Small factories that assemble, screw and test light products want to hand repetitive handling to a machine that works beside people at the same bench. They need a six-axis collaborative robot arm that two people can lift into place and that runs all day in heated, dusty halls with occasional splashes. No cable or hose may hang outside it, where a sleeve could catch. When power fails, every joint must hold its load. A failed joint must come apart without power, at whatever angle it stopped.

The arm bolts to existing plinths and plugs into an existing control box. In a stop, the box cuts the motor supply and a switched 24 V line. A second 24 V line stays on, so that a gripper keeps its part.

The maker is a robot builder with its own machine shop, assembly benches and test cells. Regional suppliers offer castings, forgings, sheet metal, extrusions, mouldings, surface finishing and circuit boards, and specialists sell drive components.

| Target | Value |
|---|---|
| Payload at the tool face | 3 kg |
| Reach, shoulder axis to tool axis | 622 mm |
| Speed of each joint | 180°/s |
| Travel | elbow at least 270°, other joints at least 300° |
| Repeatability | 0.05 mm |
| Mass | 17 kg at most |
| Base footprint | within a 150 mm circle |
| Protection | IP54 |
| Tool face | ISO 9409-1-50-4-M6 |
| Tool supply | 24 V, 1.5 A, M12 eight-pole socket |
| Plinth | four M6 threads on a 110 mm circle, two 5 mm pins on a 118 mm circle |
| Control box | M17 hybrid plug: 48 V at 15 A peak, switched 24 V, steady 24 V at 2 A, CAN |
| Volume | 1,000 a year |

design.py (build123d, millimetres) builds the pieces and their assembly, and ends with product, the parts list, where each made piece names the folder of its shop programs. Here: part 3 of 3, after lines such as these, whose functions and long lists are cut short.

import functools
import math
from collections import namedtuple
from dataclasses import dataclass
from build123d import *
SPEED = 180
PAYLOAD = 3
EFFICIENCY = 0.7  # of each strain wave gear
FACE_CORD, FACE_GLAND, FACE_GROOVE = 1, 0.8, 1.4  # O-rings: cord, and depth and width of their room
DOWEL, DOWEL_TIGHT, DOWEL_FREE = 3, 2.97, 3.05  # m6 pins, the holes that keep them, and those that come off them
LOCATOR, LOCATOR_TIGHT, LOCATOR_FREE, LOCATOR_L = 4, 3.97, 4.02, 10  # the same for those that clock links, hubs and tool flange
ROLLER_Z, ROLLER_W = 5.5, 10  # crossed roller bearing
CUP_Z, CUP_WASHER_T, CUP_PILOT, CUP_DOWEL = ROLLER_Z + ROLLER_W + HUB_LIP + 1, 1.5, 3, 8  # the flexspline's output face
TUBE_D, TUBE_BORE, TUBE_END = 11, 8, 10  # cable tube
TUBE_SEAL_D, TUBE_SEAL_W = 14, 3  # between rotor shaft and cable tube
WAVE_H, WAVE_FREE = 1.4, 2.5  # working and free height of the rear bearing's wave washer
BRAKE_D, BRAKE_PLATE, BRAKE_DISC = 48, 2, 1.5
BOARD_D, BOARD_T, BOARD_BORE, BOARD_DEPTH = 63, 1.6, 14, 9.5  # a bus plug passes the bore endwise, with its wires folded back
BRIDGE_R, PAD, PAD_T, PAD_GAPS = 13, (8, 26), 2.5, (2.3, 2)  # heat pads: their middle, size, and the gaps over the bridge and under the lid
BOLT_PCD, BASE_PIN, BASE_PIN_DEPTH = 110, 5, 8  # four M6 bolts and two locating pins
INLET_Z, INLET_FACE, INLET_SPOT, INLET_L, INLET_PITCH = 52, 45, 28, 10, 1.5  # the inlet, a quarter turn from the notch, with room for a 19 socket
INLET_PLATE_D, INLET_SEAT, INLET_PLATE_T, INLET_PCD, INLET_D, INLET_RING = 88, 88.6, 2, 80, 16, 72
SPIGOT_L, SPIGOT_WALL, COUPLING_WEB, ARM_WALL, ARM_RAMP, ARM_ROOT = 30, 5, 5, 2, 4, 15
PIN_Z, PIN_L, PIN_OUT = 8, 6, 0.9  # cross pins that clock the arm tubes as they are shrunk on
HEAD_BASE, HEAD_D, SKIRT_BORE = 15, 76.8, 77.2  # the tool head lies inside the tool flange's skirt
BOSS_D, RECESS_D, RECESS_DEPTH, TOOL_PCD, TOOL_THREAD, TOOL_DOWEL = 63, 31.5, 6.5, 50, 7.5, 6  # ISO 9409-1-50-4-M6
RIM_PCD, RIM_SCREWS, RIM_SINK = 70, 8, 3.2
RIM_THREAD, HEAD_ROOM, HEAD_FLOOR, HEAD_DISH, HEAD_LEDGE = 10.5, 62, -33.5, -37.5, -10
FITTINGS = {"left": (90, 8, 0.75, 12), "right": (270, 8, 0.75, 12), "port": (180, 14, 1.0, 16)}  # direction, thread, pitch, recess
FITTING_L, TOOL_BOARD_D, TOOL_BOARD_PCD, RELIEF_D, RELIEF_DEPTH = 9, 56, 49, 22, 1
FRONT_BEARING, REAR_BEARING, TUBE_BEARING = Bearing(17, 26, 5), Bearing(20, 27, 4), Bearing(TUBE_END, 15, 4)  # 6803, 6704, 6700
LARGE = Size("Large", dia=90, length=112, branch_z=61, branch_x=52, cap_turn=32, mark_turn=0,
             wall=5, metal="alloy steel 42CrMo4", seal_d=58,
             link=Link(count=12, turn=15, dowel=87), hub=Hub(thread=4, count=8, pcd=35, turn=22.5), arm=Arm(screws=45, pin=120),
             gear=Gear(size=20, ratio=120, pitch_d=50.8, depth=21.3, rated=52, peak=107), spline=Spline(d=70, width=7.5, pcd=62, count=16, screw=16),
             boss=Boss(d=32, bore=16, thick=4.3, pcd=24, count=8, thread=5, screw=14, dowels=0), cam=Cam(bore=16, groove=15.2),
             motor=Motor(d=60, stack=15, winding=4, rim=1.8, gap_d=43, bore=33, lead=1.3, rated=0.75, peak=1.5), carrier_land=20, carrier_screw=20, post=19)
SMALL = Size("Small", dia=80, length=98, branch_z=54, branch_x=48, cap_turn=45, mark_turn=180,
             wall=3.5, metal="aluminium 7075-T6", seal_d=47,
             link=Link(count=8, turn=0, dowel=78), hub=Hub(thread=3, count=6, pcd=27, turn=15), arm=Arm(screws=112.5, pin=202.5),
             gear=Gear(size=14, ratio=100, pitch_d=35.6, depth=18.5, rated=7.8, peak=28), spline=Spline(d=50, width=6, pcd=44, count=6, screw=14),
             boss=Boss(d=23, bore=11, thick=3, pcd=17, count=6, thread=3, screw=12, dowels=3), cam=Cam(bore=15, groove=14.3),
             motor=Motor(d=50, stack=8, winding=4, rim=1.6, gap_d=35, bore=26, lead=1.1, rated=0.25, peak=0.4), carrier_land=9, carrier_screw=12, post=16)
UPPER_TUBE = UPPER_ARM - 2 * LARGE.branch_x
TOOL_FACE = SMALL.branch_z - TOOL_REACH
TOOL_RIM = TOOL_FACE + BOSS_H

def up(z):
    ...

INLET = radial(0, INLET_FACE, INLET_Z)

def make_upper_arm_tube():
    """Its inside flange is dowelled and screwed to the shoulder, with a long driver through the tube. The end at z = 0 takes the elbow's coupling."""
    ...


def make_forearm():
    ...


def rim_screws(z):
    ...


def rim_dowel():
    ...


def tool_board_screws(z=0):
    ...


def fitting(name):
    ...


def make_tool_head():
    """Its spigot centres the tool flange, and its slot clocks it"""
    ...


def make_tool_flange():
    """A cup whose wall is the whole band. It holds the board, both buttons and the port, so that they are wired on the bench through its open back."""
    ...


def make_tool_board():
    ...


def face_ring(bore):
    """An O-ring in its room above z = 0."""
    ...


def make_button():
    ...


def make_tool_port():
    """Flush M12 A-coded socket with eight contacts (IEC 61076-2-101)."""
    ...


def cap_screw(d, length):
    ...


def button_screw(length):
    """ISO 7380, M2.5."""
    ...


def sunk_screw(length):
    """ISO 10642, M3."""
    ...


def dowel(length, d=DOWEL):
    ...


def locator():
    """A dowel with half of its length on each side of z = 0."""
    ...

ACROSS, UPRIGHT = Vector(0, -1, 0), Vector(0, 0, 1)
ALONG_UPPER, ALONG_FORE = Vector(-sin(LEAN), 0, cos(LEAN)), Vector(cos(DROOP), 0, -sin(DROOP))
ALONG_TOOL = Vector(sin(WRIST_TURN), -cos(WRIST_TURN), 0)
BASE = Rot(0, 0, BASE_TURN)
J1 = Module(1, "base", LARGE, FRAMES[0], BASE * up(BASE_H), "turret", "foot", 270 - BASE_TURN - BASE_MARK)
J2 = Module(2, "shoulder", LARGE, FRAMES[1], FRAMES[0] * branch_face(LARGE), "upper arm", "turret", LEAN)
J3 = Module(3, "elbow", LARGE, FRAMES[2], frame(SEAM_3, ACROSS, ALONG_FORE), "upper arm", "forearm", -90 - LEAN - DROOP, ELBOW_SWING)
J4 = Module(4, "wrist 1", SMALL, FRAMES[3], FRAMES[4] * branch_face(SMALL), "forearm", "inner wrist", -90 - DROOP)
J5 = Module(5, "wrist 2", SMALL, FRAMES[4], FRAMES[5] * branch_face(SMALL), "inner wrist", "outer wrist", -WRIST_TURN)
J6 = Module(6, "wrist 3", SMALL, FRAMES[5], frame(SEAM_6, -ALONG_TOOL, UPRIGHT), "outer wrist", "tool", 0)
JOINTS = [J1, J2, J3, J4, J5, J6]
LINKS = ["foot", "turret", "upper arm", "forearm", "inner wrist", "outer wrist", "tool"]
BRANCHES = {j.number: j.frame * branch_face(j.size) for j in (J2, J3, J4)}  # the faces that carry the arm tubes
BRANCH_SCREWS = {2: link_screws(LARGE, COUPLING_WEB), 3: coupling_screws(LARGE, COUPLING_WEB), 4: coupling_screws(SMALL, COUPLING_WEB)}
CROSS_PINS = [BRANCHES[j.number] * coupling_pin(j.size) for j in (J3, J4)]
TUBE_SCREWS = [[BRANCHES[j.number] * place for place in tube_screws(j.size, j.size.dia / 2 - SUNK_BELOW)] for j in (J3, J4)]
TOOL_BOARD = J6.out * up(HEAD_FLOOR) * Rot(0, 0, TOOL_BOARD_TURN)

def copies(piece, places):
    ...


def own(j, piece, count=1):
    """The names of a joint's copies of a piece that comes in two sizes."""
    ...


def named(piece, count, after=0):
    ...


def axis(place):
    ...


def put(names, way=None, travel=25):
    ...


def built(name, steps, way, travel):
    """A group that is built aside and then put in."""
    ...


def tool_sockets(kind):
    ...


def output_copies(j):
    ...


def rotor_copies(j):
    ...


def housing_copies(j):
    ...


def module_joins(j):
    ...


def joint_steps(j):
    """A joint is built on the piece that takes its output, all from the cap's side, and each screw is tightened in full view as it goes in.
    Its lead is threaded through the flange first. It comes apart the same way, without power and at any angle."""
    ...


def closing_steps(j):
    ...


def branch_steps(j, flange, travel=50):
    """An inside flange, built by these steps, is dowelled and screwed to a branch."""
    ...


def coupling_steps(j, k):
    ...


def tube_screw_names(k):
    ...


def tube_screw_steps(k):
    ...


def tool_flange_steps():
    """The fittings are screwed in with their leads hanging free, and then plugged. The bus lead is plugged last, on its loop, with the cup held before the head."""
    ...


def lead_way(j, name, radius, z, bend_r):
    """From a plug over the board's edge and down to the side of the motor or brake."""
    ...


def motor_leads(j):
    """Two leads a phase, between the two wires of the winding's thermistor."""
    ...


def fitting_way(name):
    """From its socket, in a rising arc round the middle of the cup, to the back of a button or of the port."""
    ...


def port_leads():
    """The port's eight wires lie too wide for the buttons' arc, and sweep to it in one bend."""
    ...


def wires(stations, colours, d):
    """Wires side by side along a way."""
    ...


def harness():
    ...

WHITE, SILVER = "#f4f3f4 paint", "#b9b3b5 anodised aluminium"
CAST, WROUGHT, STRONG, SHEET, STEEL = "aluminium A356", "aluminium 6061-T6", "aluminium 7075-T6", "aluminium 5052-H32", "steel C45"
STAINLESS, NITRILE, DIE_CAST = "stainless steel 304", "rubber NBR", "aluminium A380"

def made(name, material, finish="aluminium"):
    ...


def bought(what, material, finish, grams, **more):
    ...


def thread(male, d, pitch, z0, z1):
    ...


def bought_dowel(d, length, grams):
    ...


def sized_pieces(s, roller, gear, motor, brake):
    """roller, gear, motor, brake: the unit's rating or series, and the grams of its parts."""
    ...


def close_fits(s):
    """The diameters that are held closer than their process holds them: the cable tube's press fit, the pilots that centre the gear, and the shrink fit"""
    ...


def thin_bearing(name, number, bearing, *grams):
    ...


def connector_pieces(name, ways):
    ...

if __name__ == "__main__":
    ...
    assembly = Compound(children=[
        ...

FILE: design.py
        *[BRANCHES[4] * place * cap_screw(3, 16) for place in BRANCH_SCREWS[4]],  # Small coupling screw
        BRANCHES[3] * make_upper_arm_tube(),  # Upper arm tube-1
        J3.out * make_forearm(),  # Forearm-1
        *[place * up(PIN_OUT - PIN_L) * dowel(PIN_L) for place in CROSS_PINS],  # Cross pin
        *copies(sunk_screw(8), TUBE_SCREWS[0] + TUBE_SCREWS[1]),  # Tube screw

        J6.out * make_tool_head(),  # Tool head-1
        J6.out * up(-HEAD_BASE - FACE_GLAND) * face_ring(HEAD_ROOM),  # Tool O-ring-1
        J6.out * make_tool_flange(),  # Tool flange-1
        J6.out * rim_dowel()[0] * locator(),  # Rim dowel-1
        *[J6.out * place * cap_screw(3, 30) for place in rim_screws(TOOL_RIM + RIM_SINK)],  # Rim screw
        TOOL_BOARD * make_tool_board(),  # Tool board-1
        *[J6.out * place * button_screw(6) for place in tool_board_screws(HEAD_FLOOR + BOARD_T)],  # Tool board screw
        *copies(make_button(), [J6.out * fitting(side) for side in ("left", "right")]),  # Button
        J6.out * fitting("port") * make_tool_port(),  # Tool port-1
    ])

    link_pieces = {
        "foot": ["Base-1", "Inlet O-ring-1", "Inlet plate-1", "Inlet-1", *named("Inlet screw", 4)],
        "upper arm": ["Upper arm tube-1", "Large coupling-1", *named("Large coupling screw", len(BRANCH_SCREWS[2] + BRANCH_SCREWS[3])), "Cross pin-1",
                      *named("Large coupling O-ring", 2), *tube_screw_names(0), *named("Coupling dowel", 4)],
        "forearm": ["Forearm-1", "Small coupling-1", *named("Small coupling screw", len(BRANCH_SCREWS[4])), "Cross pin-2",
                    "Small coupling O-ring-1", *tube_screw_names(1), *named("Coupling dowel", 2, 4)],
        "tool": ["Tool head-1", "Tool flange-1", "Tool board-1", "Tool port-1", *named("Rim screw", RIM_SCREWS), *named("Tool board screw", 4), *named("Button", 2),
                 "Tool O-ring-1", "Rim dowel-1", *tool_sockets("socket"), *tool_sockets("plug")],
    }
    flange_seats = ["Base-1", "Large housing-1", "Forearm-1", "Small housing-2", "Small housing-3", "Tool head-1"]
    coupling_seats = ["Large housing-2", "Large housing-3", "Small housing-1"]

    product = {
        "name": "Six-axis collaborative robot arm, 3 kg",
        "yearly": 1000,
        "pieces": {
            **made("Base", CAST, WHITE), **made("Upper arm tube", WROUGHT, WHITE), **made("Forearm", CAST, WHITE),
            **made("Tool head", WROUGHT, SILVER), **made("Tool flange", WROUGHT, SILVER), **made("Inlet plate", SHEET), **made("Cable plate", DIE_CAST),
            **made("Drive board", "FR4", "green"), **made("Tool board", "FR4", "green"),
            **sized_pieces(LARGE, roller=(11.3, 98, 72), gear=("high-torque", 130, 48, 74), motor=("wound to order", 172, 73), brake=(1.2, 125, 15)),
            **sized_pieces(SMALL, roller=(9.1, 76, 54), gear=("standard", 45, 18, 24), motor=("no Hall sensors", 83, 33), brake=(0.4, 85, 15)),
            **connector_pieces("Bus", 10), **connector_pieces("Port", 8), **connector_pieces("Motor", 8), **connector_pieces("Two-way", 2),
            **thin_bearing("Rear", 6704, REAR_BEARING, 2, 4), **thin_bearing("Tube", 6700, TUBE_BEARING, 0.7, 1.2),
            "Tube seal": bought(f"rotary lip seal {TUBE_END} x {TUBE_SEAL_D} x {TUBE_SEAL_W}, NBR", NITRILE, "black rubber", 0.5),
            "Wave washer": bought(f"wave spring washer for bearing 6704, 26.6 x 23.4 x 0.3, 25 N, free height {WAVE_FREE}", "spring steel", "bright steel", 0.4, flexible=True),
            "Motor encoder ring": bought("axial magnetic encoder ring 44.5, bore 17.5, nonius 32/31, 2 mm poles, on aluminium, absolute 18 bit", WROUGHT, "black paint", 17),
            "Output encoder ring": bought("axial magnetic encoder ring 29, bore 10, nonius 32/31, 1.28 mm poles, on aluminium, absolute 19 bit", WROUGHT, "black paint", 4.5),
            "Motor read head": bought("magnetic encoder read head iC-MU200, QFN48 7 x 7, 5 V", "epoxy", "black plastic", 0.15),
            "Read head": bought("magnetic encoder read head iC-MU, DFN16 5 x 5, 5 V", "epoxy", "black plastic", 0.1),
            "Heat pad": bought(f"thermal gap pad {PAD[1]} x {PAD[0]} x {PAD_T}, silicone putty, 6 W/mK, insulating, adhesive on one side", "silicone", "grey rubber", 1.7),
            "Grommet": bought("slit strain-relief grommet for ten 1.3 mm wires, groove 14 x 2", "rubber", "black rubber", 0.6),
            "Cable bush": bought("push-in rubber grommet for a 14 mm hole, 14 x 8, 6 mm panel", "rubber", "black rubber", 1.3),
            "Inlet O-ring": {"bought": f"ORING {INLET_RING}x{FACE_CORD}"}, "Tool O-ring": {"bought": f"ORING {HEAD_ROOM}x{FACE_CORD}"},
            "Inlet": bought("circular connector M17 hybrid, screw-in panel plug, 63 V, 4 power pins 20 A, 5 signal pins 3.6 A", "nickel brass", "nickel", 26,
                            threads=[thread(True, INLET_D, INLET_PITCH, 0, -INLET_L)]),
            "Button": bought("short panel push button 8 mm, momentary, sealed, 0.5 A", "stainless steel 304", "stainless steel", 3,
                             threads=[thread(True, *FITTINGS["left"][1:3], 0, -FITTING_L)]),
            "Tool port": bought("circular connector M12 A, 8 pins, flush screw-in socket, 30 V, 2 A", "nickel brass", "nickel", 9,
                                threads=[thread(True, *FITTINGS["port"][1:3], 0, -FITTING_L)]),
            **dict.fromkeys(("Link dowel", "Hub dowel", "Coupling dowel", "Rim dowel"), bought_dowel(LOCATOR, LOCATOR_L, 1)),
            "Small cup dowel": bought_dowel(DOWEL, CUP_DOWEL, 0.44),
            "Cross pin": {"bought": "ISO2338 3x6"},
            # all cap screws are class 12.9, and every screw and standoff goes in with medium thread locker
            "Inlet screw": {"bought": "ISO4762 M3x8"}, "Retainer screw": {"bought": "ISO4762 M3x8"}, "Brake screw": {"bought": "ISO4762 M2.5x6"},
            "Plate screw": {"bought": "ISO7380 M2.5x12"}, "Tool board screw": {"bought": "ISO7380 M2.5x6"},
            "Tube screw": {"bought": "ISO10642 M3x8", "finish": WHITE},
            "Cap screw": {"bought": "ISO7380 M2.5x6", "finish": "stainless steel"}, "Rim screw": {"bought": "ISO4762 M3x30", "finish": "stainless steel"},
        },
        "bodies": {
            **{link: link_pieces.get(link, []) + [n for j in JOINTS if j.body == link for n in housing_copies(j)]
               + [n for j in JOINTS if j.out_body == link for n in output_copies(j)] for link in LINKS},
            **{f"{j.name} rotor": rotor_copies(j) for j in JOINTS},
        },
        "joins": [
            *[join for j in JOINTS for join in module_joins(j)],
            *[[pin, seat, "press"] for piece, seats in (("Link dowel", flange_seats), ("Coupling dowel", coupling_seats))
              for k, seat in enumerate(seats) for pin in named(piece, 2, 2 * k)],
            ["Rim dowel-1", "Tool flange-1", "press"],
            ["Large coupling-1", "Upper arm tube-1", "press"], ["Small coupling-1", "Forearm-1", "press"],  # shrink fits
            ["Cross pin-1", "Large coupling-1", "press"], ["Cross pin-2", "Small coupling-1", "press"],
            *[[n, "Tool board-1", "solder"] for n in tool_sockets("socket")],
            *[[a, b, "press"] for a, b in zip(tool_sockets("plug"), tool_sockets("socket"))],  # the plugs also latch
        ],
        "tolerances": {**close_fits(LARGE), **close_fits(SMALL)},
        "joints": [
            *[{"name": j.name, "type": "hinge", "on": LINKS[j.number - 1], "moves": LINKS[j.number], "at": (j.frame * up(ROLLER_Z + ROLLER_W / 2)).position,
               "axis": axis(j.frame), "range": [round(-j.swing - j.angle, 1), round(j.swing - j.angle, 1)]} for j in JOINTS],
            *[{"name": f"{j.name} motor", "type": "hinge", "on": j.body, "moves": f"{j.name} rotor", "at": (j.frame * up(j.size.stack_z)).position,
               "axis": axis(j.frame)} for j in JOINTS],
        ],
        # the output turns against the rotor; at base and shoulder it is the housing that moves
        "couples": [{"follows": f"{j.name} motor", "drive": j.name, "ratio": j.size.gear.ratio * (1 if j.body == LINKS[j.number] else -1),
                     "between": own(j, "wave generator") + own(j, "flexspline"), "unit": True} for j in JOINTS],
        # each figure is the lower of what the gear bears and what the motor gives through it;
        # the level arm with its payload asks about 54 N m of the shoulder, half of the gear's repeated peak; its motor gives 63 without a pause
        "drives": [{"joint": j.name, "by": own(j, "stator") + own(j, "rotor"), "speed": SPEED, "brake": True,
                    "rated": min(j.size.gear.rated, j.size.motor.rated * j.size.gear.ratio * EFFICIENCY),
                    "peak": min(j.size.gear.peak, j.size.motor.peak * j.size.gear.ratio * EFFICIENCY)} for j in JOINTS],
        "tools": [{"on": "Tool flange-1", "at": (J6.out * up(TOOL_FACE)).position, "payload_kg": PAYLOAD}],
        # Three rails come from the control box and its fuses through the inlet, then from board to board; the three black wires are their return.
        # 48 V, 5 A typical and 15 A peak, on the three red wires: the motor bridges only. The box's brake chopper (on at 53 V, 5 ohms, 100 W) and its 4700 uF
        # lie on the arm's side of its contactors, so they take the braking energy after a stop too.
        # Safety 24 V, 1.7 A, on the yellow wire: the brake coils and the gate drivers' 12 V converters, and nothing else. No motor can feed it.
        # Steady 24 V, 2 A, on the brown wire: controllers, encoders, CAN (white and blue, twisted) and the tool. It stays on in a stop, so a gripper keeps its load.
        # The stop button opens the 48 V and the safety rail through two channels: the bridges go dead and all six brakes close, whatever the controllers do.
        # To free a person, the box's hold-to-run release button gives the safety rail alone: the chosen brake opens, and its bridge damps the joint.
        # Each joint's lead is threaded with bare contacts at the cap's end, which then click into their plug; its other plug passes the next branch's window.
        # 12 V 0.1 A, 5 V 0.3 A and 3.3 V 0.1 A: made on each drive board, for gate drivers, read heads, and controller with transceiver.
        # Each motor (7.1 A rated and 13 A peak, or 3.4 A and 5.5 A): its board's three-phase bridge, by the yellow, green and blue leads, two a phase, each on its own contact.
        # Each brake (24 V, 0.25 A): its board's low-side switch with a 12 V gate driver, by the two orange leads; it is pulsed to half once the brake is open.
        # Each winding's thermistor (white leads, on the motor plug's outer contacts) and the one at each bridge: its controller's ADC, which derates and then stops the drive.
        # Each motor encoder has one read head and each output encoder two, soldered under the board, on the controller's SPI through a 5 V tolerant buffer.
        # Tool, 24 V 1.5 A: through the tool board's fuse and its high-side switch, which opens at 1.75 A, with its inputs and protected outputs to the port by the eight grey wires;
        # the buttons reach its inputs by the violet ones.
        "cables": [
            *harness(),
            *[wire for j in JOINTS for wire in motor_leads(j)],
            *[wire for j in JOINTS for wire in wires(lead_way(j, "brake", BRAKE_D / 2, j.size.brake_z + 7, 4), 2 * ["orange"], 1)],
            *[wire for side in ("left", "right") for wire in wires(fitting_way(side), 2 * ["violet"], 1)],
            *port_leads(),
        ],
        "order": [
            # Shoulder, elbow and wrist are three units, which part at the couplings. Each is built on the bench, where each joint is run in and calibrated by its own lead.
            put(["Base-1"]), put(["Inlet-1"], axis(BASE * INLET)), *joint_steps(J1),
            put(["Inlet O-ring-1"], -UPRIGHT, 70), put(["Inlet plate-1"], -UPRIGHT, 70), put(named("Inlet screw", 4), -UPRIGHT, 70),
            *joint_steps(J2), *branch_steps(J2, [put(["Upper arm tube-1"])], UPPER_TUBE + 20),
            *built("elbow unit", [put(["Forearm-1"]), *joint_steps(J3), *coupling_steps(J3, 0)], ALONG_UPPER, SPIGOT_L + 10), *tube_screw_steps(0),
            *built("wrist unit", [put(["Tool head-1"]), *joint_steps(J6), *joint_steps(J5), *joint_steps(J4), *coupling_steps(J4, 1)], ALONG_FORE, SPIGOT_L + 10),
            *tube_screw_steps(1),
            *[step for j in JOINTS for step in closing_steps(j)],
            put(["Tool O-ring-1"], ALONG_TOOL), *built("tool flange", tool_flange_steps(), ALONG_TOOL, 25),
            put(named("Rim screw", RIM_SCREWS), ALONG_TOOL, 40),
        ],
        "show": [
            {"move": {"base": -60, "shoulder": -35, "elbow": 35, "wrist 1": 90, "wrist 2": -34, "wrist 3": -90}, "seconds": 1.2},
            {"move": {"shoulder": -55, "elbow": 20, "wrist 1": 55}, "seconds": 0.7},
            {"move": {"shoulder": -35, "elbow": 35, "wrist 1": 90}, "seconds": 0.6},
            {"move": {"base": 60}, "seconds": 1.1},
            {"move": {"shoulder": -55, "elbow": 20, "wrist 1": 55}, "seconds": 0.6},
            {"move": {"wrist 3": 120}, "seconds": 1.3},
            {"move": {j.name: 0 for j in JOINTS}, "seconds": 1.2},
        ],
        "carries": [{"on": ["Tool flange-1"], "newtons": 9.81 * PAYLOAD}],
        "stands": False,
        "mounted": ["Base-1"],
        "spec": {"grams": 15000, "volts": 48, "watts": 240, "ip": 54, "mates": [["Tool flange-1", f"PCD {TOOL_PCD}"], ["Base-1", f"PCD {BOLT_PCD}"]]},
    }
